We sell automatic inspection to makers of sheet-steel electronics chassis, and our first customers are waiting for their machines.
We need a two-station vision inspection cell with a six-axis arm, of our own build.

1. Twenty cells a year. The first two must be at customers within six months.
2. The work is an open galvanised chassis, 545 × 415 × 98 mm and 3.9 kg. Smaller ones, down to 300 × 250 mm, must fit after a change by hand, without new parts.
3. One operator serves both stations, loading one while the arm inspects the other. The chassis rim lies 850 to 1,050 mm above the floor.
4. A C-mount camera must see the chassis floor straight on and the inner walls from at least 30° off vertical, without glare from the zinc.
5. The arm carries 8 kg and reaches 1,400 mm to its wrist centre. Its tool flange follows ISO 9409-1-40-4-M6. The view must repeat within 0.1 mm.
6. A chassis set down roughly pushes sideways with 100 N. Nothing may yield or slip, and the tables must keep their place to the arm.
7. Our technicians must be able to replace any arm motor at the customer's site.
8. Standing parts fit a floor of 3.2 × 2.7 m, and the cell weighs at most 450 kg. Concrete floors may be 4 mm out of level across the cell.
9. Supply is one 230 V, 16 A socket.
10. Guard the loading sides to ISO 10218-2, with a stop button at each. Customers fence the other sides.
11. Build cost is at most €50,000 a cell, with at most €20,000 of tooling in the first year.
12. We have mills, lathes, saws, a paint booth and an assembly hall. Sheet-metal firms, foundries, plastics moulders, forges, printing bureaus and electronics houses are within a day's drive.

# The design

**Where the tables and the arm stand**

One operator has to serve both stations, so I start with the walk between them. Tables on opposite sides of the arm put the loading fronts 2.8 m apart, and the way round a table end is about 4.0 m. With the tables at right angles it is about 2.8 m, so I take that. Standing parts then cover 2.79 × 2.39 m, from the cabinet's handle to the button boxes.

The farthest chassis corner lies 1,196 mm from J1, the upright first axis. With the light 50 mm above the rim, the wrist stands 229 mm above the shoulder axis and can reach about 1,380 mm out. Every corner is within reach. The links follow from the 1,400 mm: 100 mm forward to J2, then 650 and 650 mm.

The arm stands on a welded pedestal with a 200 mm square column of 6 mm wall. J2's peak of 800 N m, together with its height, puts an estimated 1,600 N m on the floor. The column's section modulus is 292,000 mm³, so it sees 5.5 MPa; stiffness sets its size. Its four M12 anchors stand 415 × 285 mm apart, so one may be pulled with about 3.4 kN; that has to be checked against the anchor's approval for the customer's concrete.

The tables are welded from 50 × 3 mm steel tube with 8 mm aluminium tops. A doweled bar ties each one to the pedestal. Floors are uneven, so a spacer, nominally 20 mm thick, is milled at set-up to the step measured under each bar.

**Holding more than one chassis**

Fixed nests would need a new fixture for each chassis. Instead one corner post is fixed, and the other three move on size 25 profile rails: a beam carries the rear pair, and each sliding post has its own carriage. The nests then take work from 143 × 94 to 579 × 490 mm. The rim of the full-size chassis lies at 945 mm.

The 100 N push acts about 210 mm above the foot of a 50 × 20 mm front post. That is 21 N m on 3,330 mm³, or about 6 MPa. Each slide is locked by a brass-tipped M8 screw. At 4 N m it presses with 2.5 kN, which holds about 375 N at a friction of 0.15.

**Seeing into bright zinc**

A bare ring light would show its own reflection in galvanised sheet. I use a spun dome, matt white inside, lit from an LED ring at its edge, with the camera looking through the crown. The lamp ring is 248 mm across and leaves a 190 mm opening.

To look at the walls, J5 could tilt the whole head. Its axis lies 180 mm from where I want the head to turn, so a 45° tilt would carry that point 138 mm off its place and the arm would have to follow. A seventh axis along the boom avoids that. At 200 mm from this axis, 3 arc minutes of play in a planetary gearhead would shift the view by 0.17 mm, and 0.0035 mm of play at a key 7 mm from the axis by another 0.1 mm. So a strain wave gearhead turns the head, through a disc coupling clamped on smooth shafts. A NEMA 23 stepper could give 0.5 N m × 50 × 0.7 = 17.5 N m, at 54° a second. Each hub's M3 screw, at 1.5 N m, presses with 2.5 kN and holds 2 × 0.15 × 2,500 N × 7 mm = 5.25 N m, so the driver is limited to 5 N m. The friction is assumed and leaves only 5%, so the hubs' slip torque has to be measured, and the limit lowered if need be. The tilting mass lies near the axis and needs an estimated 0.35 N m, so there is no brake. Dowels between the head's plates keep the camera's calibration.

**Six axes without play**

Planetary gearheads are cheaper, but 3 arc minutes of play is 1.1 mm at 1.3 m, against the 0.1 mm allowed. I choose strain wave reducers with built-in crossed roller bearings, each driven by a servo motor through a timing belt.

J2 decides the large sizes. Eight kilograms at 1.5 m is 118 N m. The links weigh an estimated 34 kg with their centre 0.5 m out, which adds 167 N m. A 750 W motor gives 2.39 N m at 3,000 rpm; times 218, with 70% efficiency, that is about 360 N m.

J3 carries 67 N m from 8 kg at 0.85 m, and an estimated 29 N m from forearm and wrist. Its 400 W motor and ratio of 182 give 160 N m. J1 carries no weight; its 1,000 W motor is limited by the reducer to 380 N m, which turns the stretched arm, an estimated 38 kg m², at 10 rad/s².

J4 and J5 have 100 W motors and give 16.6 N m each. That holds 8 kg at 0.21 m from their axes. J6 gives 9.4 N m, or 0.12 m when its axis lies level. The head weighs an estimated 5.3 kg and puts about 11 N m on J5 and 8 N m on J6 at worst.

The J4 reducer's bearing also carries the whole forearm. It may take 187 N m of tilt in running. The next size is 115 mm across and the elbow is 114 mm wide, so I keep size 20 and limit J3 to 20 rad/s². The bearing then sees 177 N m with 8 kg at the flange; a load whose centre lies farther out needs a slower ramp.

**Castings and covers for twenty cells**

The tooling limit and the six months decide the processes. Milling the base from solid would start from a 44 kg block, and a cutter could not reach the closed room round the motor. Die-casting tools for eight arm castings would break the tooling budget. I sand-cast them in A356 from printed moulds and machine only holes, seats and faces; the faces stand proud of the cast skin where they can.

Six cover shapes share the same budget. €20,000 would leave €3,300 for each injection tool, too little for covers of this size, so they are sintered in PA12. Side plates and the head's plates are milled from 6061. Shafts are turned from C45. Brackets are laser-cut sheet. Motors, reducers, belts, rails, controller and safety devices are bought.

**Getting cables through turning joints**

The arm's own wiring runs inside, in three looms that part at plugs in the turret and the elbow. At J1 it has 740 mm of free length, coiled in the base; 240° of turn is then 324° a metre. Hollow trunnions pass it through J2 and J3, and acetal sleeves keep it off the turning bores at J1 and J4. The head's cables run outside, mostly in a spiral wrap, tied so that J5 and J6 each have a free loop of their own.

**Assembly and service**

Pedestal and tables go down first and are tied together. The base follows with its loom, reducer and motor, then turret, shoulder, upper arm and elbow. Each loom is tied while its link is open. The wrist is built into the fork on the bench. Head, floor cables and cabinet come last.

For service, the J1 motor lifts out through the base's lid. The J2 and J3 motors are unscrewed from their side plates, which stay on, and come out through the windows in the far cheeks: 80 mm square through 98 × 92 mm, and 60 mm through 68. The brake goes with the motor, so the link must first lean on its stop. J2's stop bears 800 N m against at most 285, J3's 430 against 96. The three small ones sit on slotted plates under covers; the head must be propped before they come out.

**Check against the brief**

1. Twenty a year, first two in six months: to be tested. Apart from simple drilling and welding jigs, only the dome needs a tool of its own, a turned spinning mandrel. Delivery times for motors and castings still have to be asked for.
2. Chassis sizes: met, 143 × 94 to 579 × 490 mm.
3. One operator, rim height: met, with a 2.8 m walk and the rim at 945 mm.
4. View: the tilt axis gives 90° each way. Clearance inside the chassis and freedom from glare are to be tested.
5. Reach: met, 1,400 mm. Payload: the drives hold 8 kg within the offsets above. The J4 bearing isn't shown to hold it: 177 of 187 N m, with its centre at the flange, rests on estimated weights. Forearm and wrist must be weighed and the ramps set to suit; farther out, or with J1 and J2 moving too, it is to be worked out and tested. Flange: met, 50 mm outside with a 25 mm recess, four M6 on a 40 mm circle and a 6 mm pin hole. Repeatability: to be tested. At the tilt the gearhead may lose 1 arc minute, which shifts the view by 0.06 mm at 200 mm, and the clamped coupling adds no play. That leaves the arm 0.04 mm if the two add up; its own share is still to be tested.
6. 100 N push: posts and locks meet it by calculation. The tables' hold is to be tested.
7. Motor change on site: to be tested on all six. By the sums above, the J2 and J3 motors pass their windows and the stops hold the links.
8. Floor: met as drawn, 2.79 × 2.39 m, which leaves the upright curtains 0.31 m to move out at one front and 0.41 m at the other. Mass: met by estimate, 390 kg. Uneven floor: taken up by the milled spacers, to be tested at set-up.
9. Supply: met. The controller draws 10.9 A and the 24 V supply 0.7 A.
10. Guarding: missed. Light curtains and stop buttons are fitted at both fronts, but for a level field 512 mm up ISO 13855 asks for 1,200 − 0.4 × 512 = 995 mm to the danger, plus the way walked while the arm stops. The outermost beam lies only about 510 mm in front of the chassis. Moving it out by the missing 0.5 m would break the floor limit, so before release upright curtains must be added, high enough that no one can reach over them to the arm. Their distance has to be worked out from the arm's measured stopping time, and the arm may have to run slower near the fronts. The level ones stay, to catch anyone standing between curtain and table, and the start and reset buttons must move out of that person's reach. Neither change is in the model yet: it has no upright curtains, and the start and reset buttons are still within that person's reach.
11. Cost: not costed; the build and the first year's tooling must both be added up from quotes before release. Sand castings, sintered covers and sawn or laser-cut frames serve it.

Some weak spots stay open. The J4 bearing has 5% in hand and depends on the controller's ramp. The stops of J2 and J3 catch the loaded link only at a quarter of full speed; above that, the safe axis limits must brake first, and the angle this takes has to be measured with 8 kg. J1 has no fixed stop, and the head can reach out past both loading fronts, so at set-up we set the controller's safe limits to keep the arm to the arc over the two tables and the head behind the curtains. The head can hit the arm within the joint ranges, so we set keep-out zones for it too. Near the ends of J5 and J6 the outer cables bend to an estimated 15 to 20 mm radius, where a moving 4.5 mm cable usually needs ten diameters, 45 mm. So programs should not work there in every cycle, and the loops must be lengthened or the two ranges narrowed. All six motors are wound to order, so we stock spares of each kind.

design.py (build123d, millimetres) builds the pieces and their assembly, and ends with product, the parts list, where each made piece names the folder of its shop programs. Its other words: bodies: what moves as one, the first standing still; joins: how the copies of a body hold; joints: a tree, each at 0 in the pose drawn; stops: copies that meet at the end of a range; couples: gears, screws, belts and cables; order: each copy with the way it comes from, and how far; show: about six seconds of the product at work; stands: false if it is held, hung or bolted down; mounted: what a wall, door or bench holds; yearly: how many are made in a year; spec: the ratings, loads, sizes and flows of such a product; drives: what moves each axis; tools: tool points with their payload; harnesses: wires and cables with their ends, holds and runs, cut to length; tolerances: datums, sizes and fits that matter, by piece. Part 1 of 6:

FILE: design.py
"""Two-station vision inspection cell with a six-axis arm of 8 kg payload and 1400 mm reach."""
import functools
import math
from collections import defaultdict, namedtuple
from contextlib import contextmanager

from build123d import *


# ---------------------------------------------------------------- axes and pose
MOUNT_Z = 525  # mounting face of the arm above the floor
J2_FORWARD, J2_UP, UPPER_ARM, J4_UP, FOREARM, J6_DOWN = 100, 472, 650, 30, 650, 80
SWING, LEAN, HEAD_TURN = -1, 2.5, 5
J2_RANGE, J3_RANGE, OVERRUN = (-135, 55), (-61, 202), 1.2  # a buffer is met so many degrees past each end
STATIONS = {"left": (-215, -610, 0), "right": (755, 360, 90)}  # middle of each table, and its turn

# ---------------------------------------------------------------- threads and screws
PITCH = {2.5: 0.45, 3: 0.5, 4: 0.7, 5: 0.8, 6: 1, 8: 1.25, 10: 1.5, 12: 1.75}
TAP_DRILL = {2.5: 2.05, 3: 2.5, 4: 3.3, 5: 4.2, 6: 5, 8: 6.8, 10: 8.5, 12: 10.2}
CLEAR = {2.5: 2.9, 3: 3.4, 4: 4.5, 5: 5.5, 6: 6.6, 8: 9, 10: 11, 12: 13.5}
HEAD_D = {2.5: 4.5, 3: 5.5, 4: 7, 5: 8.5, 6: 10, 8: 13, 10: 16, 12: 18}  # ISO 4762
KEY = {2.5: 2, 3: 2.5, 4: 3, 5: 4, 6: 5, 8: 6, 10: 8, 12: 10}
PLATED = [(3, 6), (4, 14), (4, 16), (10, 30), (10, 40), (12, 45)]  # these screws are bright, the others black
CONE_D = {3: 6.72, 4: 8.96}  # ISO 10642
LEAD_IN, FLARE = 0.5, 30  # the chamfer of a seat; the slope of a flared pocket, in degrees
DOWEL_GRIP = 0.02  # a dowel is pressed into a hole that is reamed so much under its size
DOWEL_PLAY = 0.02  # and slides into one that is reamed so much over
# The screws of the arm and of the head go in with medium thread locker.

# ---------------------------------------------------------------- drive units
# The motors are the short kind that is wound to an arm maker's order, with one shaft size for the three large axes.
Motor = namedtuple("Motor", "watts square length pcd m screws pilot shaft reach grams tail_sockets")
MOTOR_1000 = Motor(1000, 80, 124, 90, 5, 4, 70, 14, 30, 3100, False)
MOTOR_750 = Motor(750, 80, 116, 90, 5, 4, 70, 14, 32, 2700, True)
MOTOR_400 = Motor(400, 60, 108, 70, 4, 4, 50, 14, 32, 1500, True)
MOTOR_100 = Motor(100, 40, 88, 46, 3, 2, 30, 8, 15, 560, False)
J4_MOTOR = MOTOR_100._replace(tail_sockets=True)
Gear = namedtuple("Gear", "od flange pcd m body depth out_z out_d out_pcd out_n out_m bore shaft in_d in_pcd in_m tail")
GEAR_40 = Gear(175, 14, 158, 6, 140, 40, 30, 118, 88, 12, 6, 46, 55, 64, 55, 4, 7)
GEAR_32 = Gear(142, 11, 132, 5, 115, 15, 23, 97, 72, 12, 5, 36, 44, 54, 45, 4, 7)
GEAR_20 = Gear(95, 8, 84, 3, 74, 19.5, 19, 62, 46, 8, 4, 21, 26, 34, 27.5, 3, 12)
PILOT = 2  # an output flange enters its seat so far
Belt = namedtuple("Belt", "pitch width back land tooth groove flank tip")  # groove: across its round bottom; flank: in degrees; tip: radius
HTD5, HTD3 = Belt(5, 15, 1.1, 0.57, 2.06, 3.2, 8, 0.45), Belt(3, 6, 0.8, 0.38, 1.17, 2, 12, 0.3)
Stage = namedtuple("Stage", "belt driven driver teeth centres")
STAGE_1, STAGE_23 = Stage(HTD5, 48, 32, 100, 149.46), Stage(HTD5, 36, 20, 90, 154.47)
STAGE_4, STAGE_56 = Stage(HTD3, 42, 28, 72, 55.09), Stage(HTD3, 28, 28, 137, 163.5)
CROSS_RATIO = {"J1": 120, "J2": 120, "J3": 100, "J4": 50, "J5": 80, "J6": 50}

# ---------------------------------------------------------------- modelling features
ADD, CUT, KEEP = Mode.ADD, Mode.SUBTRACT, Mode.INTERSECT
PLAN, SIDE, FRONT = Plane.XY, Plane.YZ, Plane.XZ
MIDDLE = [(0, 0)]
VIEWS = {"+X": ((0, 1, 0), (1, 0, 0)), "-X": ((0, -1, 0), (-1, 0, 0)), "+Y": ((-1, 0, 0), (0, 1, 0)),
         "-Y": ((1, 0, 0), (0, -1, 0)), "+Z": ((1, 0, 0), (0, 0, 1)), "-Z": ((-1, 0, 0), (0, 0, -1))}


def face(way, x=0, y=0, z=0):
    """The plane through a point that looks that way; its first axis runs to the right as seen from outside."""
    return Plane((x, y, z), *VIEWS[way])


def moved(plane, u=0, v=0, w=0, turn=0):
    """A plane shifted along its own axes, and turned about its normal."""
    return Plane(plane.location * Location((u, v, w), (0, 0, turn)))


def back(plane, w=0):
    """A plane shifted along its normal and turned over."""
    return Plane(plane.origin + plane.z_dir * w, plane.x_dir, -plane.z_dir)


def polar(r, angle):
    return r * math.cos(math.radians(angle)), r * math.sin(math.radians(angle))


def within(outer, inner):
    return Plane(outer.location * inner.location)


def on_rim(on, r, angle, w):
    """The plane that touches a cylinder about a plane's normal, at that angle and height."""
    return within(on, Plane((*polar(r, angle), w), z_dir=(*polar(1, angle), 0)))


def circle_of(pcd, count, start=None):
    start = 180 / count if start is None else start
    return [polar(pcd / 2, start + 360 * k / count) for k in range(count)]


def grid(us, vs):
    return [(u, v) for u in us for v in vs]


def corners(u, v):
    return grid((-u, u), (-v, v))


def both(points):
    return [(u, side * v) for u, v in points for side in (1, -1)]


def outline(*points):
    """A polygon; a third number at a corner rounds it."""
    if sum(a[0] * b[1] - a[1] * b[0] for a, b in zip(points, points[1:] + points[:1])) < 0:
        points = points[::-1]
    with BuildSketch() as shape:
        Polygon(*[p[:2] for p in points], align=None)
        for p in points:
            if len(p) > 2:
                fillet(shape.vertices().sort_by_distance((p[0], p[1], 0))[0], p[2])
    return shape.sketch


def oblong(u0, u1, v0, v1, r=0):
    w, h = abs(u1 - u0), abs(v1 - v0)
    with BuildSketch() as shape:
        with Locations(((u0 + u1) / 2, (v0 + v1) / 2)):
            if r > min(w, h) / 2 - 1e-6:
                SlotOverall(max(w, h), min(w, h), rotation=90 * (h > w))
            elif r:
                RectangleRounded(w, h, r)
            else:
                Rectangle(w, h)
    return shape.sketch


def discs(d, points=MIDDLE):
    with BuildSketch() as shape:
        with Locations(*points):
            Circle(d / 2)
    return shape.sketch


def hexagon(flats):
    return outline(*circle_of(flats / math.cos(math.pi / 6), 6, 0))


def pear(r, *points):
    """A circle about the origin, joined by tangents to corners that run clockwise."""
    touch = lambda p, way: polar(r, math.degrees(math.atan2(p[1], p[0]) + way * math.acos(r / math.hypot(*p))))
    first, last = touch(points[0], 1), touch(points[-1], -1)
    with BuildSketch() as shape:
        with BuildLine():
            Polyline(last, *points[::-1], first)
            TangentArc(first, last, tangent=(first[0] - points[0][0], first[1] - points[0][1]))
        make_face()
    return shape.sketch


def pad(plane, sketch, start, end, mode=ADD):
    """Extrudes a sketch on a plane, from one height to another."""
    return extrude(plane.offset(min(start, end)) * sketch, amount=abs(end - start), dir=plane.z_dir, mode=mode)


def turned(*profile, on=PLAN, mode=ADD):
    """Revolves a profile of (radius, height) about the plane's normal."""
    upright = Plane(on.origin, on.x_dir, -on.y_dir)
    return revolve(upright * outline(*profile), Axis(on.origin, on.z_dir), mode=mode)


def even(rows, count):
    """Rows at even steps, on curves through the given ones that never overshoot."""
    rates = [[(v - u) / (b[0] - a[0]) for u, v in zip(a, b)] for a, b in zip(rows, rows[1:])]
    slopes = [rates[0], *([2 * p * q / (p + q) if p * q > 0 else 0 for p, q in zip(a, b)] for a, b in zip(rates, rates[1:])), rates[-1]]
    for i in range(count):
        s = rows[0][0] + (rows[-1][0] - rows[0][0]) * i / (count - 1)
        k = max(j for j in range(len(rows) - 1) if rows[j][0] <= s)
        h = rows[k + 1][0] - rows[k][0]
        t = (s - rows[k][0]) / h
        yield [(1 + 2 * t) * (1 - t) ** 2 * a + t * (1 - t) ** 2 * h * p + t * t * (3 - 2 * t) * b + t * t * (t - 1) * h * q
               for a, b, p, q in zip(rows[k], rows[k + 1], slopes[k], slopes[k + 1])]


def octagon(half, low, high, cut_u, cut_v, r):
    right = [(half - cut_u, low), (half, low + cut_v), (half, high - cut_v), (half - cut_u, high)]
    return outline(*[(u, v, r) for u, v in right], *[(-u, v, r) for u, v in right[::-1]])


def flowing(plane, rows, r, mode=ADD, sections=12):
    """Lofts eight-sided sections with blended edges: rows of (height, half width, low, high, corner cuts)."""
    return loft([plane.offset(row[0]) * octagon(*row[1:], r) for row in even(rows, sections)], mode=mode)


# Machined features. Each lies on a plane that looks toward the tool, and goes down from it.
Cut = namedtuple("Cut", "kind on points d depth extra", defaults=(MIDDLE, 0, 0, None))


def faced(on, within=None):
    return Cut("face", on, extra=within)


def bored(on, d, depth, points=MIDDLE, lead=0):
    return Cut("bore", on, points, d, depth, lead)


def seat(on, d, depth, points=MIDDLE):
    return bored(on, d, depth, points, LEAD_IN)


def drilled(on, points, d, depth, countersink=0):
    return Cut("drill", on, points, d, depth, countersink)


def reamed(on, points, d, depth, through=False):
    return Cut("ream", on, points, d, depth, through)


def tapped(on, points, m, depth, through=False):
    return Cut("tap", on, points, m, depth, through)


def pocket(on, points, length, width, r, depth):
    return Cut("pocket", on, points, 2 * r, depth, (length, width))


def flared(cut, depth):
    """A lead-in round the mouth of a pocket."""
    return cut._replace(kind="flare", depth=depth)


def grooved(on, d, width, depth):
    return Cut("groove", on, MIDDLE, d, depth, width)


def sunk(on, points, m, sink, depth):
    """Counterbored holes for cap screws."""
    return [drilled(on, points, CLEAR[m], depth), bored(on, HEAD_D[m] + 1, sink, points)]


def countersunk(on, points, m, depth):
    return drilled(on, points, CLEAR[m], depth, (CONE_D[m] - CLEAR[m]) / 2)


def zero_hole(on, r, angle, w):
    """A small hole in a joint's rim; at the joint's zero it is in line with its fellow on the next link."""
    return drilled(on_rim(on, r, angle, w), MIDDLE, 3, 2)


def earth_tap(on):
    return tapped(on, MIDDLE, 4, 9.5)


def earth_seat(on):
    """The top of a cast boss is faced for an earth lug, and masked for painting."""
    return [bored(on.offset(LAND), EARTH_BOSS + 2, LAND), earth_tap(on)]


def machine(cuts):
    """Takes machined features out of the part that is being built."""
    voids = []
    for kind, on, points, d, depth, extra in (cut for cut in cuts if cut.kind != "face"):
        r = d / 2
        if kind == "pocket":
            void = pad(PLAN, oblong(-extra[0] / 2, extra[0] / 2, -extra[1] / 2, extra[1] / 2, r), -depth, 0, Mode.PRIVATE)
        elif kind == "flare":
            void = extrude(PLAN.offset(-depth) * oblong(-extra[0] / 2, extra[0] / 2, -extra[1] / 2, extra[1] / 2, r), depth, taper=-FLARE, mode=Mode.PRIVATE)
        elif kind == "groove":
            void = turned((r - extra / 2, 0), (r + extra / 2, 0), (r + extra / 2, -depth), (r - extra / 2, -depth), mode=Mode.PRIVATE)
        else:
            mouth, floor = [(r + extra, 0), (r, -extra)] if kind in ("bore", "drill") and extra else [(r, 0)], [(0, -depth)]
            if kind in ("tap", "ream") and not extra:
                core, more = (TAP_DRILL[d] / 2, 3 * PITCH[d]) if kind == "tap" else (r - 0.1, 1)
                floor = [(core, -depth), (core, -depth - more), (0, -depth - more)]
            void = turned((0, 0), *mouth, (r, -depth), *floor, mode=Mode.PRIVATE)
        voids += [moved(on, *p).location * void for p in points]
    if voids:
        add(voids, mode=CUT)


def threads(*cuts):
    """The tapped holes of a piece, as the product lists them."""
    return [{"male": False, "d": c.d, "pitch": PITCH[c.d], "from": list(c.on.from_local_coords((*p, 0))),
             "to": list(c.on.from_local_coords((*p, -c.depth)))} for c in cuts if c.kind == "tap" for p in c.points]


def finished(body, cuts):
    with BuildPart() as piece:
        add(body)
        machine(cuts)
    return piece.part


Plate = namedtuple("Plate", "shape thickness cuts")  # a flat piece on z = 0
Bar = namedtuple("Bar", "width height wall length cuts")  # a sawn length of bar or square tube along z
Round = namedtuple("Round", "profile cuts")  # a turned piece about z
# Folded sheet: each strip is (axis, middle line as (along, z), from, to, windows); a window is (leg, along it, across, length, width, radius).
Folded = namedtuple("Folded", "thickness radius strips")


def plate(spec):
    with BuildPart() as piece:
        pad(PLAN, spec.shape, 0, spec.thickness)
        machine(spec.cuts)
    return piece.part


def bar(spec):
    w, h, t = spec.width / 2, spec.height / 2, spec.wall
    with BuildPart() as piece:
        pad(PLAN, oblong(-w, w, -h, h, 1.5 * t), 0, spec.length)
        if t:
            pad(PLAN, oblong(t - w, w - t, t - h, h - t, 0.5 * t), 0, spec.length, CUT)
        machine(spec.cuts)
    return piece.part


def round_piece(spec):
    with BuildPart() as piece:
        turned(*spec.profile)
        machine(spec.cuts)
    return piece.part


def ring(bore, d, height):
    return round_piece(Round([(bore / 2, 0), (d / 2, 0), (d / 2, height), (bore / 2, height)], []))


def folded(spec):
    t = spec.thickness
    with BuildPart() as piece:
        for axis, line, start, end, _ in spec.strips:
            ways = [(Vector(b) - Vector(a)).normalized() for a, b in zip(line, line[1:])]
            sides = []
            for side in (1, -1):
                edge = []
                for p, a, b in zip(line, ways[:1] + ways, ways + ways[-1:]):
                    q = Vector(p) + Vector(-a.Y - b.Y, a.X + b.X) * (side * t / 2 / (1 + a.dot(b)))
                    turn = a.cross(b).Z * side
                    edge.append((q.X, q.Y, spec.radius + t * (turn < 0)) if abs(turn) > 1e-6 else (q.X, q.Y))
                sides += edge[::side]
            pad(*((FRONT, outline(*sides), -start, -end) if axis == "x" else (SIDE, outline(*sides), start, end)))
        for axis, line, _, _, windows in spec.strips:
            spot = lambda p, across=0: Vector(p[0], across, p[1]) if axis == "x" else Vector(across, p[0], p[1])
            for leg, along, across, length, width, r in windows:
                way = (spot(line[leg + 1]) - spot(line[leg])).normalized()
                on = Plane(spot(line[leg], across) + way * along, way, way.cross(spot((0, 0), 1)))
                pad(on, discs(width) if length == width == 2 * r else oblong(-length / 2, length / 2, -width / 2, width / 2, r), -t, t, CUT)
    return piece.part


def pierced(leg, points, d):
    return [(leg, along, across, d, d, d / 2) for along, across in points]


# ---------------------------------------------------------------- standard parts
def make_screw(m, length):
    r, head, tip = m / 2, HEAD_D[m] / 2, min(0.12 * m, 0.6)
    with BuildPart() as screw:
        turned((0, -length), (r - tip, -length), (r, tip - length), (r, 0), (head, 0), (head, 0.9 * m), (0.9 * head, m), (0, m))
        pad(PLAN, hexagon(KEY[m]), 0.45 * m, m, CUT)
    return screw.part


def make_countersunk_screw(m, length):
    r, head, tip = m / 2, CONE_D[m] / 2, 0.12 * m
    with BuildPart() as screw:
        turned((0, -length), (r - tip, -length), (r, tip - length), (r, r - head), (head, 0), (0, 0))
        pad(PLAN, hexagon(KEY[m] - 0.5), -0.38 * m, 0, CUT)
    return screw.part


def make_set_screw(m, length):
    tip = min(0.12 * m, 0.6)
    with BuildPart() as screw:
        turned((0, -length), (m / 2 - tip, -length), (m / 2, tip - length), (m / 2, 0), (0, 0))
        pad(PLAN, hexagon(m / 2), -0.4 * length, 0, CUT)
    return screw.part


def make_dowel(d, length):
    tip = d / 10
    return round_piece(Round([(0, 0), (d / 2 - tip, 0), (d / 2, tip), (d / 2, length - tip), (d / 2 - tip, length), (0, length)], []))


WASHERS = {"Washer M3": (3.2, 7, 0.5), "Washer M6": (6.4, 12, 1.6), "Washer M12": (13, 24, 2.5), "Small washer M10": (10.5, 18, 1.6),
           "Large washer M4": (4.3, 12, 1), "Large washer M5": (5.3, 15, 1.2)}
KEY_SIDE, KEY_LONG, KEY_SUNK, KEY_HUB = 5, 16, 3, 2.3  # DIN 6885 A for a 14 mm shaft, with the depths of its keyways
KEY_BACK = 9  # from a shaft's end to the middle of its key


def make_key():
    return plate(Plate(oblong(-KEY_SIDE / 2, KEY_SIDE / 2, -KEY_LONG / 2, KEY_LONG / 2, KEY_SIDE / 2), KEY_SIDE, []))


def keyway(d, z):
    return pocket(face("-X", -d / 2, 0, z), MIDDLE, KEY_SIDE, KEY_LONG, KEY_SIDE / 2, KEY_SUNK)


Buffer = namedtuple("Buffer", "long high thick")


def make_buffer(buffer):
    return plate(Plate(oblong(-buffer.long / 2, buffer.long / 2, -buffer.high, 0, 1), buffer.thick, []))


def raceway(bore, d, width, play):
    r, mid = bore / 2 + (d - bore) / 6 + play, width / 2
    return [(r, width - 6 * play), (r, mid + 1.5), (r - 0.5, mid + 0.5), (r - 0.5, mid - 0.5), (r, mid - 1.5), (r, 6 * play)]


def make_inner_ring(bore, d, width):
    return round_piece(Round([(bore / 2, 0), (bore / 2, width), *raceway(bore, d, width, 0)], []))


def make_outer_ring(bore, d, width):
    """The outer ring of a ball bearing, with its balls and seals."""
    land = d / 2 - (d - bore) / 6
    return round_piece(Round([(land, 0.3), (land, 0), (d / 2, 0), (d / 2, width), (land, width), (land, width - 0.3), *raceway(bore, d, width, 0.05)], []))


def make_o_ring(bore, cord):
    with BuildPart() as seal:
        Torus((bore + cord) / 2, cord / 2)
    return seal.part


WAVE_BORE, WAVE_D, WAVE_SHEET, WAVE_HIGH = 23, 27.6, 0.3, 1.4  # 3.4 high when free, so it presses with 40 N


def make_wave_washer():
    wave = (WAVE_HIGH - WAVE_SHEET) / 2
    edges = [Edge.make_spline([(*polar(d / 2, a), wave + polar(wave, 3 * a)[0]) for a in range(0, 360, 10)], periodic=True) for d in (WAVE_BORE, WAVE_D)]
    with BuildPart() as washer:
        extrude(Face.make_surface_from_curves(*edges), amount=WAVE_SHEET, dir=(0, 0, 1))
    return washer.part


LOCK_WASHER_THICK, LUG_THICK = 0.9, 0.8  # DIN 6798 A for M4, pressed down; a ring terminal
STUD_LONG, STUD_FLANGE, EARTH_BOSS = 12, 1, 12  # weld stud M4; the boss that stands for it on a casting


def make_lock_washer():
    with BuildPart() as washer:
        add(ring(4.3, 8, LOCK_WASHER_THICK))
        for k in range(11):
            pad(moved(PLAN, turn=k * 360 / 11), oblong(3, 5, -0.15, 0.15), 0, LOCK_WASHER_THICK, CUT)
    return washer.part


def make_weld_stud(flange):
    return round_piece(Round([(0, 0), (flange / 2, 0), (flange / 2, STUD_FLANGE), (2, STUD_FLANGE), (2, STUD_LONG - 0.4), (1.6, STUD_LONG), (0, STUD_LONG)], []))


def make_nut(m, flats, high):
    with BuildPart() as nut:
        pad(PLAN, hexagon(flats), 0, high)
        turned((m / 2, 0), (flats / 2 - 0.1, 0), (flats / 2 + high, high / 2), (flats / 2 - 0.1, high), (m / 2, high), mode=KEEP)
    return nut.part


RIVET_HOLE, RIVET_SINK, RIVET_LONG, RIVET_THREAD = 9, 0.6, 11.2, 6.5  # blind rivet nut M6, as set
RIVET_NUT_TAP = tapped(PLAN.offset(RIVET_THREAD - RIVET_LONG), MIDDLE, 6, RIVET_THREAD, True)


def make_rivet_nut(wall):
    r, collar, neck = RIVET_HOLE / 2, 6, 3.6
    return round_piece(Round([(neck, 0), (r + RIVET_SINK, 0), (r, -RIVET_SINK), (r, -wall), (collar, -wall), (collar, -wall - 1.7), (r, -wall - 1.7),
                              (r, -RIVET_LONG), (3, -RIVET_LONG), (3, RIVET_THREAD - RIVET_LONG), (neck, RIVET_THREAD - RIVET_LONG)], []))


TIE_MOUNT_HIGH, TIE_MOUNT_GRIP = 7, 3  # the countersunk head lies 0.5 under the tunnel for the tie


def make_tie_mount():
    with BuildPart() as mount:
        pad(PLAN, oblong(-7.5, 7.5, -5, 5, 2), 0, TIE_MOUNT_HIGH)
        pad(PLAN, oblong(-2.5, 2.5, -6, 6), 3.5, 5.5, CUT)
        machine([bored(PLAN.offset(TIE_MOUNT_HIGH), 7, TIE_MOUNT_HIGH - TIE_MOUNT_GRIP), countersunk(PLAN.offset(TIE_MOUNT_GRIP), MIDDLE, 3, TIE_MOUNT_GRIP)])
    return mount.part


def make_floor_mount():
    with BuildPart() as mount:
        pad(PLAN, oblong(-12.5, 12.5, -12.5, 12.5, 2), 0, 2)
        pad(PLAN, oblong(-6, 6, -5, 5, 2), 2, TIE_MOUNT_HIGH)
        pad(PLAN, oblong(-2.5, 2.5, -6, 6), 3.5, 5.5, CUT)
    return mount.part


# ---------------------------------------------------------------- servo motors: flange on z = 0, shaft upward
STATOR_END, BRAKE_END = 0.58, 0.82  # parts of the motor's length
SHAFT_FLAT = 0.5


def motor_piece(part, motor):
    return f"{part} {motor.watts} W" + " axial" * (motor == J4_MOTOR and part in ("Stator", "Encoder"))


def motor_taps(motor):
    return tapped(PLAN, circle_of(motor.pcd, motor.screws, 45), motor.m, 2 * motor.m)


def motor_sockets(motor):
    """The mouths of the power and the encoder socket."""
    if motor.tail_sockets:
        return [moved(back(PLAN, -motor.length), 0, v * motor.square) for v in (0.15, -0.15)]
    return [face("+X", motor.square / 2, 0, -part * motor.length) for part in (0.3, 0.48)]


def motor_section(motor):
    half = motor.square / 2
    with BuildSketch() as section:
        add(oblong(-half, half, -half, half))
        Circle(1.31 * half, mode=KEEP)
    return section.sketch


def socket_mouths(motor):
    power, encoder = motor_sockets(motor)
    pad(power, *((oblong(-7, 7, -5, 5), -9) if motor.watts > 400 else (oblong(-5.1, 5.1, -3.6, 3.6), -6)), 0, CUT)  # Mini-Fit or Micro-Fit 2x3
    pad(encoder, oblong(-7, 7, -2.4, 2.4), -4.6, 0, CUT)  # JST PH 6


def make_stator(motor):
    end = -STATOR_END * motor.length
    with BuildPart() as stator:
        pad(PLAN, motor_section(motor), end, 0)
        pad(PLAN, discs(motor.pilot - 0.04), 0, 2.5)
        pad(PLAN, discs(motor.shaft + 0.1), end, 2.5, CUT)
        pad(PLAN, discs(motor.square / 2 + 1), end + 6, -10, CUT)
        if not motor.tail_sockets:
            socket_mouths(motor)
        machine([motor_taps(motor)])
    return stator.part


def make_brake(motor):
    top, end = -STATOR_END * motor.length, -BRAKE_END * motor.length
    with BuildPart() as brake:
        pad(PLAN, motor_section(motor), end, top)
        pad(PLAN, discs(motor.shaft + 1), end, top, CUT)
        pad(PLAN, discs(0.7 * motor.square + 1), top - 8.3, top - 4.7, CUT)  # room of the friction disc
    return brake.part


def make_encoder(motor):
    top, r = -BRAKE_END * motor.length, 0.425 * motor.square
    with BuildPart() as encoder:
        turned((0, -motor.length), (r, -motor.length, 2), (r, top), (r - 3, top), (r - 3, top - 7), (0, top - 7))
        if motor.tail_sockets:
            socket_mouths(motor)
    return encoder.part


def make_rotor(motor):
    stator, brake = -STATOR_END * motor.length, -BRAKE_END * motor.length
    with BuildPart() as rotor:
        pad(PLAN, discs(motor.shaft), brake - 5, motor.reach)
        pad(PLAN, discs(motor.square / 2), stator + 6.3, -10.3)  # magnets
        pad(PLAN, discs(0.7 * motor.square), stator - 8, stator - 5)  # brake disc
        pad(PLAN, discs(0.6 * motor.square), brake - 5, brake - 4)  # code disc
        pad(PLAN, oblong(motor.shaft / 2 - SHAFT_FLAT, 10, -10, 10), 5, motor.reach, CUT)
        if motor.watts > 100:
            machine([keyway(motor.shaft, motor.reach - KEY_BACK)])
    return rotor.part


# ---------------------------------------------------------------- strain wave reducers: flange on z = 0, output upward
GEAR_GAP, SPIGOT_PLAY = 0.45, 0.02


def output_taps(gear):
    return tapped(PLAN.offset(gear.out_z), circle_of(gear.out_pcd, gear.out_n), gear.out_m, 2 * gear.out_m + 1)


def input_taps(gear):
    return tapped(back(PLAN, -gear.depth - gear.tail), circle_of(gear.in_pcd, 6), gear.in_m, gear.tail - 0.4, True)


def make_circular_spline(gear):
    r, cup, out, hole = gear.body / 2 - SPIGOT_PLAY, 0.36 * gear.body, gear.out_d / 2 + GEAR_GAP, gear.shaft / 2 + GEAR_GAP
    top = gear.out_z - PILOT - 1
    with BuildPart() as housing:
        turned((hole, -gear.depth), (r - 0.8, -gear.depth), (r, 0.8 - gear.depth), (r, 0), (gear.od / 2, 0), (gear.od / 2, gear.flange),
               (r, gear.flange), (r, top), (out, top), (out, 5), (cup + GEAR_GAP, 5), (cup + GEAR_GAP, 3 - gear.depth), (hole, 3 - gear.depth))
        machine([drilled(PLAN.offset(gear.flange), circle_of(gear.pcd, 12), CLEAR[gear.m], gear.flange)])
    return housing.part


def make_flexspline(gear):
    cup, out, hole, rim = 0.36 * gear.body, gear.out_d / 2 - SPIGOT_PLAY, gear.shaft / 2 + GEAR_GAP, 4 - gear.depth
    with BuildPart() as output:
        turned((hole, 5.3), (cup - 1, 5.3), (cup - 1, rim), (cup, rim), (cup, 5.3), (out, 5.3), (out, gear.out_z - 0.5),
               (out - 0.5, gear.out_z), (hole, gear.out_z))
        machine([output_taps(gear)])
    return output.part


def make_wave_generator(gear):
    cam, r, low, rim = 0.36 * gear.body - 1 - GEAR_GAP, gear.shaft / 2, -gear.depth - gear.tail, 4 - gear.depth
    hub = gear.in_d / 2 - SPIGOT_PLAY
    with BuildPart() as generator:
        turned((gear.bore / 2, low), (hub, low), (hub, -gear.depth - 0.4), (r, -gear.depth - 0.4), (r, rim), (cam, rim),
               (cam, rim + 0.1 * gear.body), (r, rim + 0.1 * gear.body), (r, gear.out_z - 1), (gear.bore / 2, gear.out_z - 1))
        machine([input_taps(gear)])
    return generator.part


# The flat wrist reducers: output face on z = 0, looking up.
Flat = namedtuple("Flat", "size body od pcd out out_pcd top flange_top flange_low low snout shaft")
FLAT_5, FLAT_6 = Flat(20, 57, 70, 64, 50, 29, -5, -14, -20, -23, -23.5, -32), Flat(17, 52, 69, 61, 44, 34, -2, -2, -10, -24, -45, -64)
# The output screws carry the torque by friction: at 2.5 kN each, J5's twelve hold 65 N m and J6's eight 51 N m.
J5_OUTPUT_TAPS, J6_OUTPUT_TAPS = [tapped(PLAN, circle_of(unit.out_pcd, count), 3, 6) for unit, count in ((FLAT_5, 12), (FLAT_6, 8))]


def make_wrist_spline(unit):
    r, hole = unit.body / 2 - SPIGOT_PLAY, unit.out / 2 + GEAR_GAP
    with BuildPart() as housing:
        turned((hole, unit.top), (r, unit.top), (r, unit.low), (12, unit.low), (12, unit.snout), (4.05, unit.snout), (4.05, -20), (hole, -20))
        turned((r - 1, unit.flange_top), (unit.od / 2, unit.flange_top), (unit.od / 2, unit.flange_low), (r - 1, unit.flange_low))
        machine([drilled(PLAN.offset(unit.flange_top), circle_of(unit.pcd, 8), CLEAR[3], unit.flange_top - unit.flange_low)])
    return housing.part


def make_wrist_flexspline(unit, taps):
    r = unit.out / 2 - SPIGOT_PLAY
    return round_piece(Round([(0, 0), (r - 0.3, 0), (r, -0.3), (r, -19.7), (r - 1, -19.7), (r - 1, -10), (0, -10)], [taps]))


def make_wrist_generator(unit):
    with BuildPart() as generator:
        pad(PLAN, discs(unit.out - 2 - 2 * GEAR_GAP), -19.7, -12)
        pad(PLAN, discs(8), unit.shaft, -12)
        pad(PLAN, oblong(4 - SHAFT_FLAT, 6, -6, 6), unit.shaft, unit.shaft + 8, CUT)
    return generator.part


# ---------------------------------------------------------------- belts, pulleys and mitre gears
def pitch_radius(belt, teeth):
    return teeth * belt.pitch / (2 * math.pi)


def rim_radius(belt, teeth):
    return round(pitch_radius(belt, teeth) - belt.land, 2)


def belt_lie(stage):
    """Pitch radii, the slant of the free runs, and their length; the driven pulley is at the origin, the motor on +x."""
    r1, r2 = pitch_radius(stage.belt, stage.driven), pitch_radius(stage.belt, stage.driver)
    slant = math.asin((r1 - r2) / stage.centres)
    return r1, r2, slant, stage.centres * math.cos(slant)


def pulley_turns(stage):
    """How far each pulley is turned, so that a groove takes a tooth of the belt."""
    r1, r2, slant, run = belt_lie(stage)
    return [90 - math.degrees(slant + (stage.belt.pitch / 2 - s) / r) for s, r in ((0, r1), (run, r2))]


def make_belt(stage):
    belt, (r1, r2, slant, run) = stage.belt, belt_lie(stage)
    sin, cos, wrap = math.sin(slant), math.cos(slant), r2 * (math.pi - 2 * slant)

    def point(s, h):
        if s < run:
            return (r1 + h) * sin + s * cos, (r1 + h) * cos - s * sin
        if s < run + wrap:
            u, v = polar(r2 + h, 90 - math.degrees(slant + (s - run) / r2))
            return stage.centres + u, v
        if s < 2 * run + wrap:
            return stage.centres + (r2 + h) * sin - (s - run - wrap) * cos, -(r2 + h) * cos - (s - run - wrap) * sin
        return polar(r1 + h, math.degrees(slant - (s - 2 * run - wrap) / r1) - 90)

    r = belt.groove / 2 - 0.11
    tooth = [(-r, 0), (-r, belt.tooth - r), (0, belt.tooth), (r, belt.tooth - r), (r, 0)]
    teeth = [[point((k + 0.5) * belt.pitch + u, 0.05 - belt.land - h) for u, h in tooth] for k in range(stage.teeth)]
    a, b = point(0, belt.back), point(run, belt.back)
    with BuildPart() as loop:
        with BuildSketch(PLAN.offset(-belt.width / 2)):
            with BuildLine():
                Line(b, a)
                ThreePointArc(a, (-r1 - belt.back, 0), (a[0], -a[1]))
                Line((a[0], -a[1]), (b[0], -b[1]))
                ThreePointArc((b[0], -b[1]), (stage.centres + r2 + belt.back, 0), b)
            make_face()
            add(Face(Wire([edge for p, q in zip(teeth, teeth[1:] + teeth[:1]) for edge in (
                Edge.make_line(*p[:2]), Edge.make_three_point_arc(*p[1:4]), Edge.make_line(*p[3:]), Edge.make_line(p[4], q[0]))])), mode=CUT)
        extrude(amount=belt.width)
    return loop.part


def groove_root(belt, teeth):
    """The radius at which the round end of each groove has its centre."""
    return rim_radius(belt, teeth) - belt.tooth - 0.15 + belt.groove / 2


def groove_side(belt, teeth, inset=0):
    """One side of the groove on +x, or a line so far inside it: the two ends of its flank, and where its rounded tip meets the rim."""
    rim, centre = rim_radius(belt, teeth), Vector(groove_root(belt, teeth), 0)
    along, across = Vector(polar(1, belt.flank)), Vector(polar(1, belt.flank + 90))
    start = centre + across * (belt.groove / 2 + belt.tip)
    flank = along * (math.sqrt((rim - belt.tip) ** 2 - start.dot(across) ** 2) - start.dot(along))
    low = centre + across * (belt.groove / 2 - inset)
    return [(p.X, p.Y) for p in (low, low + flank, (start + flank).normalized() * (rim + inset))]


def grooves(belt, teeth):
    low, high, tip = groove_side(belt, teeth)
    with BuildSketch() as gap:
        with BuildLine():
            Line(low, high)
            RadiusArc(high, tip, -belt.tip)
            Polyline(tip, (tip[0] + 1, tip[1]), (tip[0] + 1, 0))
            mirror(about=FRONT)
            ThreePointArc(low, (groove_root(belt, teeth) - belt.groove / 2, 0), (low[0], -low[1]))
        make_face()
    with BuildSketch() as gaps:
        with PolarLocations(0, teeth):
            add(gap.sketch)
    return gaps.sketch


def pulley_tap(belt, teeth, bore):
    r = pitch_radius(belt, teeth)
    return tapped(face("+X", r), MIDDLE, belt.pitch, r - bore / 2 + 1, True)


def make_pulley(belt, teeth, bore):
    r, half = rim_radius(belt, teeth), belt.width / 2 + 0.3
    with BuildPart() as pulley:
        pad(PLAN, discs(2 * r), -half, half)
        pad(PLAN, grooves(belt, teeth), -half, half, CUT)
        for side in (1, -1):
            pad(PLAN, discs(2 * r + 0.6 * belt.pitch), side * half, side * (half + 0.7))
        pad(PLAN, discs(bore), -belt.width, belt.width, CUT)
        if belt == HTD5:
            pad(PLAN, oblong(-bore / 2 - KEY_HUB, 0, -KEY_SIDE / 2, KEY_SIDE / 2), -belt.width, belt.width, CUT)
        machine([pulley_tap(belt, teeth, bore)])
    return pulley.part


def hollow_pulley(stage, gear, height):
    """A pulley that is screwed to the input end of a hollow reducer, which lies on z = 0."""
    r = rim_radius(stage.belt, stage.driven)
    rim, bore, hub, flange = math.ceil(r + 2), gear.bore / 2, gear.in_d / 2, height - GROOVE_LONG[stage.belt]
    return Round([(hub + LEAD_IN, -PILOT), (rim, -PILOT), (rim, flange), (r, flange), (r, height), (bore, height), (bore, 0), (hub, 0), (hub, LEAD_IN - PILOT)],
                 [drilled(PLAN.offset(height), circle_of(gear.in_pcd, 6), CLEAR[gear.in_m], height)])


J1_PULLEY_HIGH, J4_PULLEY_HIGH, GROOVE_LONG = 19, 10, {HTD5: 14.8, HTD3: 7.5}
J1_PULLEY, J4_PULLEY = hollow_pulley(STAGE_1, GEAR_40, J1_PULLEY_HIGH), hollow_pulley(STAGE_4, GEAR_20, J4_PULLEY_HIGH)


def make_j1_pulley():
    with BuildPart() as pulley:
        add(round_piece(J1_PULLEY))
        pad(PLAN, grooves(HTD5, STAGE_1.driven), J1_PULLEY_HIGH - GROOVE_LONG[HTD5], J1_PULLEY_HIGH, CUT)
    return pulley.part


def make_j4_pulley():
    with BuildPart() as pulley:
        add(round_piece(J4_PULLEY))
        pad(PLAN, grooves(HTD3, STAGE_4.driven), J4_PULLEY_HIGH - GROOVE_LONG[HTD3], J4_PULLEY_HIGH, CUT)
    return pulley.part


MITRE_TEETH, MITRE_R, MITRE_BACK, MITRE_SCREW = 20, 10, 17, 14.3  # module 1; the cones meet at the origin
MITRE_TAP = tapped(face("+X", 8, 0, MITRE_SCREW), MIDDLE, 3, 5, True)


def make_mitre_gear():
    gap = [(-0.42, -1.25), (-0.55, -0.7), (-0.86, 0), (-1.5, 1.2), (1.5, 1.2), (0.86, 0), (0.55, -0.7), (0.42, -1.25)]
    sections = [Plane((f * MITRE_R, 0, f * MITRE_R), (0, -1, 0), (1, 0, 1)) * outline(*[(f * u, f * v) for u, v in gap]) for f in (0.6, 1.1)]
    with BuildPart() as gear:
        turned((4, 8), (6.4, 8), (7.7, 6.7), (10.7, 9.3), (8, 12), (8, MITRE_BACK - 0.5), (5.2, MITRE_BACK - 0.5), (5.2, MITRE_BACK), (4, MITRE_BACK))
        space = loft(sections, mode=Mode.PRIVATE)
        with PolarLocations(0, MITRE_TEETH):
            add(space, mode=CUT)
        machine([MITRE_TAP])
    return gear.part


# ---------------------------------------------------------------- base: origin on J1 in the mounting face, the front toward -y
FOOT, FOOT_THICK, FOOT_BOLTS = 100, 20, corners(80, 80)
FOOT_DOWELS = [(-90, -45), (90, -45)]
BASE_R, BASE_HIGH, J1_SEAT = 92, 250, 224
BOX_HALF, BOX_BACK, BOX_TOP, BOX_WAIST, BOX_STEP, WALL = 84, 222, 235, 66, 135, 7
LAND, LID_OUTLINE = 2, oblong(-83, 83, -59, 63, 5)  # machined faces stand proud of the cast skin
LEDGE = 144  # the J1 motor plate lies here
J1_FACE, BASE_REAR, BASE_LID = face("+Z", z=J1_SEAT), face("+Y", y=BOX_BACK), face("+Z", 0, 157, BOX_TOP)
J1_MOTOR_FACE = face("+Z", 0, STAGE_1.centres, LEDGE)
J1_TAPS = tapped(J1_FACE, circle_of(GEAR_40.pcd, 12), 6, 13)
LEDGE_TAPS = tapped(J1_MOTOR_FACE, corners(53, 26), 6, 12, True)
REAR_TAPS = tapped(BASE_REAR, grid((-75, 75), (24, 122, 220)), 4, 9)
LID_TAPS = tapped(BASE_LID, corners(77, 42), 4, 9)
BRACKET_HOLES = [(14, -7), (14, 7)]
BOX_LOW = 10
BASE_EARTH, BASE_TIE = moved(PLAN, -55, 198.5, LEDGE), moved(PLAN, 48, 108, BOX_LOW + WALL, -90)
# J1 turns more than once round, so it has no fixed stop; the optional one that narrows its range is screwed on here, and meets the turret's lug.
J1_STOP_TAPS = tapped(face("+X", 94, 0, 158), [(-42, 0), (42, 0)], 12, 25, True)
BASE_CUTS = [
    faced(face("-Z")), drilled(face("-Z"), FOOT_BOLTS, CLEAR[12], FOOT_THICK), reamed(face("-Z"), FOOT_DOWELS, 8 + 2 * DOWEL_PLAY, 10.5),
    tapped(back(BASE_TIE, -WALL), MIDDLE, 3, WALL, True),
    faced(face("+Z", z=BASE_HIGH)), seat(face("+Z", z=BASE_HIGH), GEAR_40.od + 1, BASE_HIGH - J1_SEAT), seat(J1_FACE, GEAR_40.body, 20), J1_TAPS,
    faced(BASE_LID, (-100, 100, -61, 80)), LID_TAPS, faced(J1_MOTOR_FACE, (-67, 67, -45, 48)), LEDGE_TAPS, *earth_seat(BASE_EARTH),
    faced(face("-Y", y=-FOOT - 3)), REAR_TAPS, J1_STOP_TAPS, zero_hole(PLAN, BASE_R, -66, BASE_HIGH - 14)]


def rear_box(inset, mode):
    """The box behind the column, drawn in low down to clear the rear bolts."""
    half, end = BOX_HALF - inset, BOX_BACK - 2 * inset
    pad(PLAN, oblong(-half, half, 22 + inset, end), BOX_STEP + inset, BOX_TOP - max(LAND, 2 * inset), mode)
    right = [(BOX_WAIST - inset, 0), (BOX_WAIST - inset, 98 + inset / 2, 10), (half, 122 + inset / 2, 10), (half, end)]
    pad(PLAN, outline(*right, *[(-p[0], *p[1:]) for p in right[::-1]]), BOX_LOW + inset, BOX_STEP + inset, mode)


def base_body():
    with BuildPart() as base:
        pad(PLAN, oblong(-FOOT, FOOT, -FOOT, FOOT, 20), 0, FOOT_THICK)
        fillet(base.faces().sort_by(Axis.Z)[-1].edges(), 3)
        pad(FRONT, oblong(-45, 45, 0, FOOT_THICK), FOOT - 4, FOOT + 3)  # datum pad
        turned((0, 10), (BASE_R + 3, 10), (BASE_R + 3, FOOT_THICK), (BASE_R - 4, FOOT_THICK, 5), (BASE_R, 175), (BASE_R, BASE_HIGH), (0, BASE_HIGH))
        rear_box(0, ADD)
        pad(BASE_LID, LID_OUTLINE, -LAND, 0)
        pad(SIDE, oblong(-55, 55, 145, 171, 13), 0, 94)  # pad for the transport bracket and the optional stop
        pad(SIDE, outline((-BASE_R - 4, BASE_HIGH), (-85, BASE_HIGH), (-85, BASE_HIGH - 22), (-BASE_R - 4, BASE_HIGH - 11, 3)), -6, 6)  # zero-mark lug
        turned((0, 8), (BASE_R - 4 - WALL, 8, 5), (BASE_R - WALL, 175), (BASE_R - WALL, J1_SEAT - 20, 5), (0, J1_SEAT - 20), mode=CUT)
        rear_box(WALL, CUT)
        pad(PLAN, discs(2 * BASE_R - 2), J1_SEAT - 20, J1_SEAT)
        pad(BASE_REAR, oblong(-66, 66, 30, 214, 10), -20, 0, CUT)
        pad(BASE_LID, oblong(-70, 70, -54, 50, 10), -20, 0, CUT)
        for side in (1, -1):
            pad(J1_MOTOR_FACE, oblong(side * 44, side * 80, -36, 36, 4), -12, -LAND)
            pad(J1_MOTOR_FACE, oblong(side * 44, side * 66, -36, 36, 4), -LAND, 0)
        pad(BASE_EARTH, oblong(-5, 5, -18, 0), -12, -LAND)
        pad(BASE_EARTH, discs(EARTH_BOSS), -14, LAND)
        pad(J1_MOTOR_FACE, oblong(30, 70, -13, 13, 5), -12, 0, CUT)  # way of the motor's plugs
        pad(PLAN, oblong(-45, 45, 5, 55, 15), 0, 8, CUT)  # core windows in the floor
        pad(PLAN, oblong(-35, 35, -66, -38, 12), 0, 8, CUT)
    return base.part


def make_base():
    return finished(base_body(), BASE_CUTS)


FAN_AT, OUTLET_AT = (0, 182), (0, 54)  # on the rear plate
Socket = namedtuple("Socket", "d flange")
POWER_SOCKET, SIGNAL_SOCKET, LAN_SOCKET = Socket(38, 20), Socket(23, 13), Socket(14, 9)
REAR_TOP = PLAN.offset(3)
REAR_SOCKETS = {"power": ("Power socket", POWER_SOCKET, (-30, 128)), "signal": ("Signal socket", SIGNAL_SOCKET, (-38, 76)),
                "user": ("User socket", SIGNAL_SOCKET, (46, 52)), "network": ("Network socket", LAN_SOCKET, (34, 100))}


def socket_taps(on, socket, depth):
    return tapped(on, corners(socket.flange, socket.flange), 3, depth, True)


FAN_TAPS = tapped(moved(REAR_TOP, *FAN_AT), corners(20, 20), 3, 3, True)
PLATE_STUD_AT, FUSE_BOARD_AT, FUSE_HOLES = (30, 136), (-46, 184), [(0, -22), (0, 22)]
CONNECTOR_PLATE = Plate(oblong(-82, 82, 14, 231, 6), 3, [
    *[drilled(REAR_TOP, [at], socket.d + 1, 3) for _, socket, at in REAR_SOCKETS.values()],
    *[socket_taps(moved(REAR_TOP, *at), socket, 3) for _, socket, at in REAR_SOCKETS.values()], drilled(REAR_TOP, REAR_TAPS.points, CLEAR[4], 3),
    *[pocket(moved(REAR_TOP, *at), grid([0], range(-16, 17, 8)), 28, 4, 2, 3) for at in (FAN_AT, OUTLET_AT)], FAN_TAPS,
    tapped(moved(REAR_TOP, *FUSE_BOARD_AT), FUSE_HOLES, 3, 3, True)])
BASE_COVER = Plate(LID_OUTLINE, 2, [drilled(PLAN.offset(2), LID_TAPS.points, CLEAR[4], 2)])
J1_MOTOR_PLATE = Plate(oblong(-64, 64, -42, 42, 10), 5, [
    drilled(PLAN.offset(5), MIDDLE, MOTOR_1000.pilot + 0.5, 5), drilled(PLAN.offset(5), motor_taps(MOTOR_1000).points, CLEAR[5], 5),
    pocket(PLAN.offset(5), LEDGE_TAPS.points, CLEAR[6], CLEAR[6] + 5, CLEAR[6] / 2, 5)])
CABLE_BRACKET = Folded(2, 2, [("x", [(1, 62), (1, 1), (22, 1)], -13, 13,
                               pierced(1, [(u - 1, v) for u, v in BRACKET_HOLES], CLEAR[4]) + [(0, 10, v, 6, 3, 1.5) for v in (-6, 6)])])


def make_connector_plate():
    return plate(CONNECTOR_PLATE)


def make_base_cover():
    return plate(BASE_COVER)


def make_j1_motor_plate():
    return plate(J1_MOTOR_PLATE)


def make_cable_bracket():
    return folded(CABLE_BRACKET)


def make_socket(socket):
    half = socket.flange + 4
    with BuildPart() as shell:
        pad(PLAN, oblong(-half, half, -half, half, 4), 0, 3)
        pad(PLAN, discs(socket.d), -5, 18)
        pad(PLAN, discs(socket.d - 4), 16, 18, CUT)
        machine([drilled(PLAN.offset(3), corners(socket.flange, socket.flange), CLEAR[3], 3)])
    return shell.part


def make_fan(size, thick, holes):
    with BuildPart() as fan:
        pad(PLAN, oblong(-size / 2, size / 2, -size / 2, size / 2, 4), 0, thick)
        pad(PLAN, discs(size - 4), 0, thick, CUT)
        pad(PLAN, discs(0.42 * size), 0, thick)
        for k in range(7):
            pad(moved(PLAN, turn=k * 360 / 7), outline((0, -1), (size / 2 - 1.5, -1), (0.45 * size, 0.16 * size), (0, 2)), 2, 4)
        machine([drilled(PLAN.offset(thick), corners(holes, holes), CLEAR[3] if size < 60 else CLEAR[4], thick)])
    return fan.part


# ---------------------------------------------------------------- the cheeks of J2 and J3
# On a cheek's plane the joint's axis is the origin, and the motor lies along the first axis.
CHEEK_THICK, COVER_DEEP, COVER_WALL, COVER_SEAT, BELT_LINE = 12, 26, 2.5, 17, 23.5
MOTOR_AT = STAGE_23.centres
Cheek = namedtuple("Cheek", "r waist near far gear motor m bolts dowel zero")


def cheek_planes(half, y, z, slant):
    way = (0, *polar(1, slant - 90))
    return Plane((half, y, z), way, (1, 0, 0)), Plane((-half - CHEEK_THICK, y, z), way, (-1, 0, 0))


def about_motor(points):
    return both([(MOTOR_AT + u, v) for u, v in points])


TURRET_HALF, FORK_HALF, TURRET_SLANT, FORK_SLANT = 68, 62, 35, 6

CHEEK_2 = Cheek(73, 63, *cheek_planes(TURRET_HALF, -J2_FORWARD, J2_UP, TURRET_SLANT), GEAR_40, MOTOR_750, 8,
                about_motor([(-20, 55), (22, 55), (57, 18)]), about_motor([(45, 43)]), 230)
CHEEK_3 = Cheek(59, 59, *cheek_planes(FORK_HALF, 0, UPPER_ARM, FORK_SLANT), GEAR_32, MOTOR_400, 6,
                about_motor([(-18, 43), (22, 43), (46, 16)]), about_motor([(38, 33)]), 250)
TRUNNION_BODY, TRUNNION_HOLES = 55, circle_of(66, 4)
SUPPORT = (50, 65, 7)  # bearing 6810
SUPPORT_GRIP = 0.02  # N7 in a bore; the inner ring floats
SUPPORT_SEAT = SUPPORT[1] - SUPPORT_GRIP
INPUT_BEARING = (15, 28, 7)  # bearing 6902
PINION_BEARING = (8, 16, 5)  # bearing 688
BEARING_GRIP = 0.01  # k5 on a shaft, N7 in a small bore


def cheek_outline(cheek, inset=0):
    r, waist, half = cheek.r - inset, cheek.waist - inset, MOTOR_AT / 2
    if r == waist:
        return oblong(-r, MOTOR_AT + r, -r, r, r)
    hollow = (half ** 2 + waist ** 2 - r ** 2) / (2 * (r - waist))
    u, v = half * r / (r + hollow), (waist + hollow) * r / (r + hollow)
    with BuildSketch() as shape:
        with BuildLine():
            ThreePointArc((u, v), (-r, 0), (u, -v))
            ThreePointArc((u, -v), (half, -waist), (MOTOR_AT - u, -v))
            ThreePointArc((MOTOR_AT - u, -v), (MOTOR_AT + r, 0), (MOTOR_AT - u, v))
            ThreePointArc((MOTOR_AT - u, v), (half, waist), (u, v))
        make_face()
    return shape.sketch


def cover_holes(cheek):
    return both([(4, cheek.r - 6.5), (MOTOR_AT + 3, cheek.r - 6.5)])


def o_ring_groove(on, gear):
    return grooved(on, gear.out_d - 11, 2.6, 1.5)


CHEEK_TIE = (78, 0)
ZERO_PIN_D, ZERO_PIN = 4, [(-42, 0)]  # at the joint's zero a gauge pin passes through the far cheek into the link


def at_zero(on, x):
    """A cheek's plane, moved to x, in the frame of the link that it carries while the joint is at zero."""
    return Plane((x, 0, 0), on.x_dir, on.z_dir)


def cheek_dowels(cheek):
    return reamed(cheek.near, cheek.dowel, 5 - DOWEL_GRIP, 8)


def cheek_cuts(cheek, through=True):
    """What a casting gets at one joint: the side plate's bolts and dowels, and the trunnion's seat opposite."""
    return [tapped(cheek.near, cheek.bolts[:2], cheek.m, 16, through), tapped(cheek.near, cheek.bolts[2:], cheek.m, 16, True), cheek_dowels(cheek),
            seat(cheek.far, TRUNNION_BODY, CHEEK_THICK), tapped(cheek.far, TRUNNION_HOLES, 4, CHEEK_THICK, True),
            tapped(cheek.far, cover_holes(cheek), 4, 9.5), tapped(cheek.far, [CHEEK_TIE], 3, 8), reamed(cheek.far, ZERO_PIN, ZERO_PIN_D, CHEEK_THICK, True)]


def side_plate(cheek):
    gear, motor, top, under = cheek.gear, cheek.motor, PLAN.offset(CHEEK_THICK), back(PLAN)
    slot = CLEAR[motor.m]
    return Plate(cheek_outline(cheek), CHEEK_THICK, [
        seat(under, gear.out_d, PILOT), seat(under.offset(-PILOT), INPUT_BEARING[1], INPUT_BEARING[2] + WAVE_HIGH),
        bored(under, 22, CHEEK_THICK), o_ring_groove(under.offset(-PILOT), gear), reamed(under, cheek.dowel, 5 + DOWEL_PLAY, CHEEK_THICK, True),
        *sunk(top, circle_of(gear.out_pcd, gear.out_n), gear.out_m, 4, CHEEK_THICK), *sunk(top, cheek.bolts, cheek.m, 4, CHEEK_THICK),
        pocket(top, [(MOTOR_AT, 0)], motor.pilot + 4, motor.pilot, motor.pilot / 2, CHEEK_THICK),
        pocket(moved(top, MOTOR_AT), motor_taps(motor).points, slot + 4, slot, slot / 2, CHEEK_THICK),
        tapped(top, cover_holes(cheek), 4, CHEEK_THICK, True), zero_hole(PLAN, cheek.r, cheek.zero, CHEEK_THICK / 2)])


J2_SIDE_PLATE, J3_SIDE_PLATE = side_plate(CHEEK_2), side_plate(CHEEK_3)


def make_j2_side_plate():
    return plate(J2_SIDE_PLATE)


def make_j3_side_plate():
    return plate(J3_SIDE_PLATE)


def cushion(sketch, low, high, r):
    """An extrusion whose upper edge is rounded."""
    with BuildPart() as solid:
        pad(PLAN, sketch, low, high)
        fillet(solid.faces().sort_by(Axis.Z)[-1].edges(), r)
    return solid.part


def hollow_cover(outer, room, on, holes, m, grip):
    """A shell, with a boss and a well for each screw."""
    with BuildPart() as inside:
        add(room)
        pad(on, discs(HEAD_D[m] + 5.5, holes), -2, 90, CUT)
    with BuildPart() as cover:
        add(outer)
        add(inside.part, mode=CUT)
        pad(on, discs(HEAD_D[m] + 2, holes), grip, 90, CUT)
        pad(on, discs(CLEAR[m], holes), 0, grip, CUT)
    return cover.part


def side_cover(cheek):
    room = cushion(cheek_outline(cheek, COVER_WALL), -1, COVER_DEEP - COVER_WALL, 7 - COVER_WALL)
    return hollow_cover(cushion(cheek_outline(cheek), 0, COVER_DEEP, 7), room, PLAN, cover_holes(cheek), 4, COVER_SEAT)


def make_turret_side_cover():
    return side_cover(CHEEK_2)


def make_arm_side_cover():
    return side_cover(CHEEK_3)


def input_shaft(gear):
    """It is screwed to the wave generator on z = 0, and passes through the reducer to the pulley."""
    shoulder = gear.tail + gear.depth + gear.out_z
    end, spigot, journal = shoulder - PILOT + BELT_LINE + KEY_BACK, gear.bore / 2 - SPIGOT_PLAY, (INPUT_BEARING[0] + BEARING_GRIP) / 2
    rim = gear.in_d / 2 + 1
    return Round([(0, -5), (rim, -5), (rim, 0), (spigot, 0), (spigot, 3.5), (spigot - 0.5, 4), (9, 4), (9, shoulder),
                  (journal, shoulder), (journal, end - 18), (6.99, end - 17.5), (6.99, end - 0.5), (6.5, end), (0, end)],
                 [countersunk(back(PLAN, -5), circle_of(gear.in_pcd, 6), gear.in_m, 5),  # flush heads, which pass the J4 motor at J3
                  pocket(face("+X", 7, 0, end - KEY_BACK), MIDDLE, 24, 10, 4, SHAFT_FLAT), keyway(14, end - KEY_BACK)])


J2_INPUT_SHAFT, J3_INPUT_SHAFT = input_shaft(GEAR_40), input_shaft(GEAR_32)
SUPPORT_AT, SUPPORT_FLOAT = 15, 1  # the bearing lies so far inside the far cheek's face; its inner ring may slide so far each way
JOURNAL_START, JOURNAL_END = SUPPORT_AT - SUPPORT_FLOAT, SUPPORT_AT + SUPPORT[2] + SUPPORT_FLOAT
TRUNNION = Round([(24, -4), (38, -4), (38, 0), (TRUNNION_BODY / 2 - SPIGOT_PLAY, 0), (TRUNNION_BODY / 2 - SPIGOT_PLAY, JOURNAL_START - LEAD_IN), (27, JOURNAL_START),
                  (24.99, JOURNAL_START), (24.99, JOURNAL_END - LEAD_IN), (24.5, JOURNAL_END), (22.5, JOURNAL_END), (21, JOURNAL_END - 1.5), (21, -1)],
                 [drilled(back(PLAN, -4), TRUNNION_HOLES, CLEAR[4], 4)])


def make_j2_input_shaft():
    return round_piece(J2_INPUT_SHAFT)


def make_j3_input_shaft():
    return round_piece(J3_INPUT_SHAFT)


def make_trunnion():
    return round_piece(TRUNNION)


# ---------------------------------------------------------------- turret, in the base's frame
TURRET_LOW = J1_SEAT + GEAR_40.out_z - PILOT
TURRET_FLOOR, DRUM_TOP, THROAT, TURRET_ROOM = 264, 300, 96, 52
# Behind the motor a wall ties the cheeks into a closed box, and the hatch over the J1 screws has wide round corners
TURRET_BACK, TURRET_BACK_TOP, THROAT_WALL, HATCH_R, HOOD_GAP = 62, 386, 10, 42, 1.5
TURRET_UNDER, TURRET_DECK = face("-Z", z=TURRET_LOW), face("+Z", z=TURRET_FLOOR)
SLEEVE_TAPS = tapped(TURRET_UNDER, [(0, -28), (0, 28)], 3, TURRET_FLOOR - TURRET_LOW, True)
HOOD_TAPS = tapped(face("+Z", z=DRUM_TOP), [(-32, 76), (32, 76)], 4, 10)
BOARD_HOLES = [(-20, 13), (20, 13)]
BATTERY_HOLES = [(-20, 10), (20, 10)]
TURRET_BOARD, TURRET_BATTERY = moved(CHEEK_2.far, 72, 38), moved(CHEEK_2.far, 72, -38)
TURRET_TIE, TURRET_EARTH = moved(TURRET_DECK, -42, 0, 0, 180), moved(CHEEK_2.far, 120, -50)
TURRET_CUTS = [
    faced(TURRET_UNDER), seat(TURRET_UNDER, GEAR_40.out_d, PILOT), bored(TURRET_UNDER, 44, TURRET_FLOOR - TURRET_LOW),
    o_ring_groove(TURRET_UNDER.offset(-PILOT), GEAR_40),
    drilled(TURRET_UNDER, circle_of(GEAR_40.out_pcd, 12), CLEAR[6], TURRET_FLOOR - TURRET_LOW), SLEEVE_TAPS,
    faced(face("-X", *CHEEK_2.far.origin), (-200, 100, -202, 100)), earth_tap(TURRET_EARTH),
    *cheek_cuts(CHEEK_2), faced(face("+X", TURRET_HALF, 0, 370), (-130, 100, -100, 90)),
    tapped(TURRET_BOARD, BOARD_HOLES, 3, 7), tapped(TURRET_BATTERY, BATTERY_HOLES, 3, 7),
    *[zero_hole(CHEEK_2.far, CHEEK_2.r, -CHEEK_2.zero - more, -CHEEK_THICK / 2) for more in (0, 20)],
    HOOD_TAPS, tapped(back(TURRET_TIE, TURRET_LOW - TURRET_FLOOR), MIDDLE, 3, TURRET_FLOOR - TURRET_LOW, True)]


def motor_window(cheek, play=4):
    half = cheek.motor.square / 2 + play
    return oblong(MOTOR_AT - half, MOTOR_AT + half, -half, half, 13)


def turret_back(gap=0):
    rear, top = TURRET_BACK + gap, TURRET_BACK_TOP + gap
    pad(SIDE, outline((0, DRUM_TOP), (rear, DRUM_TOP), (rear, top, 10 + gap), (0, top)), -TURRET_HALF, TURRET_HALF - 8)
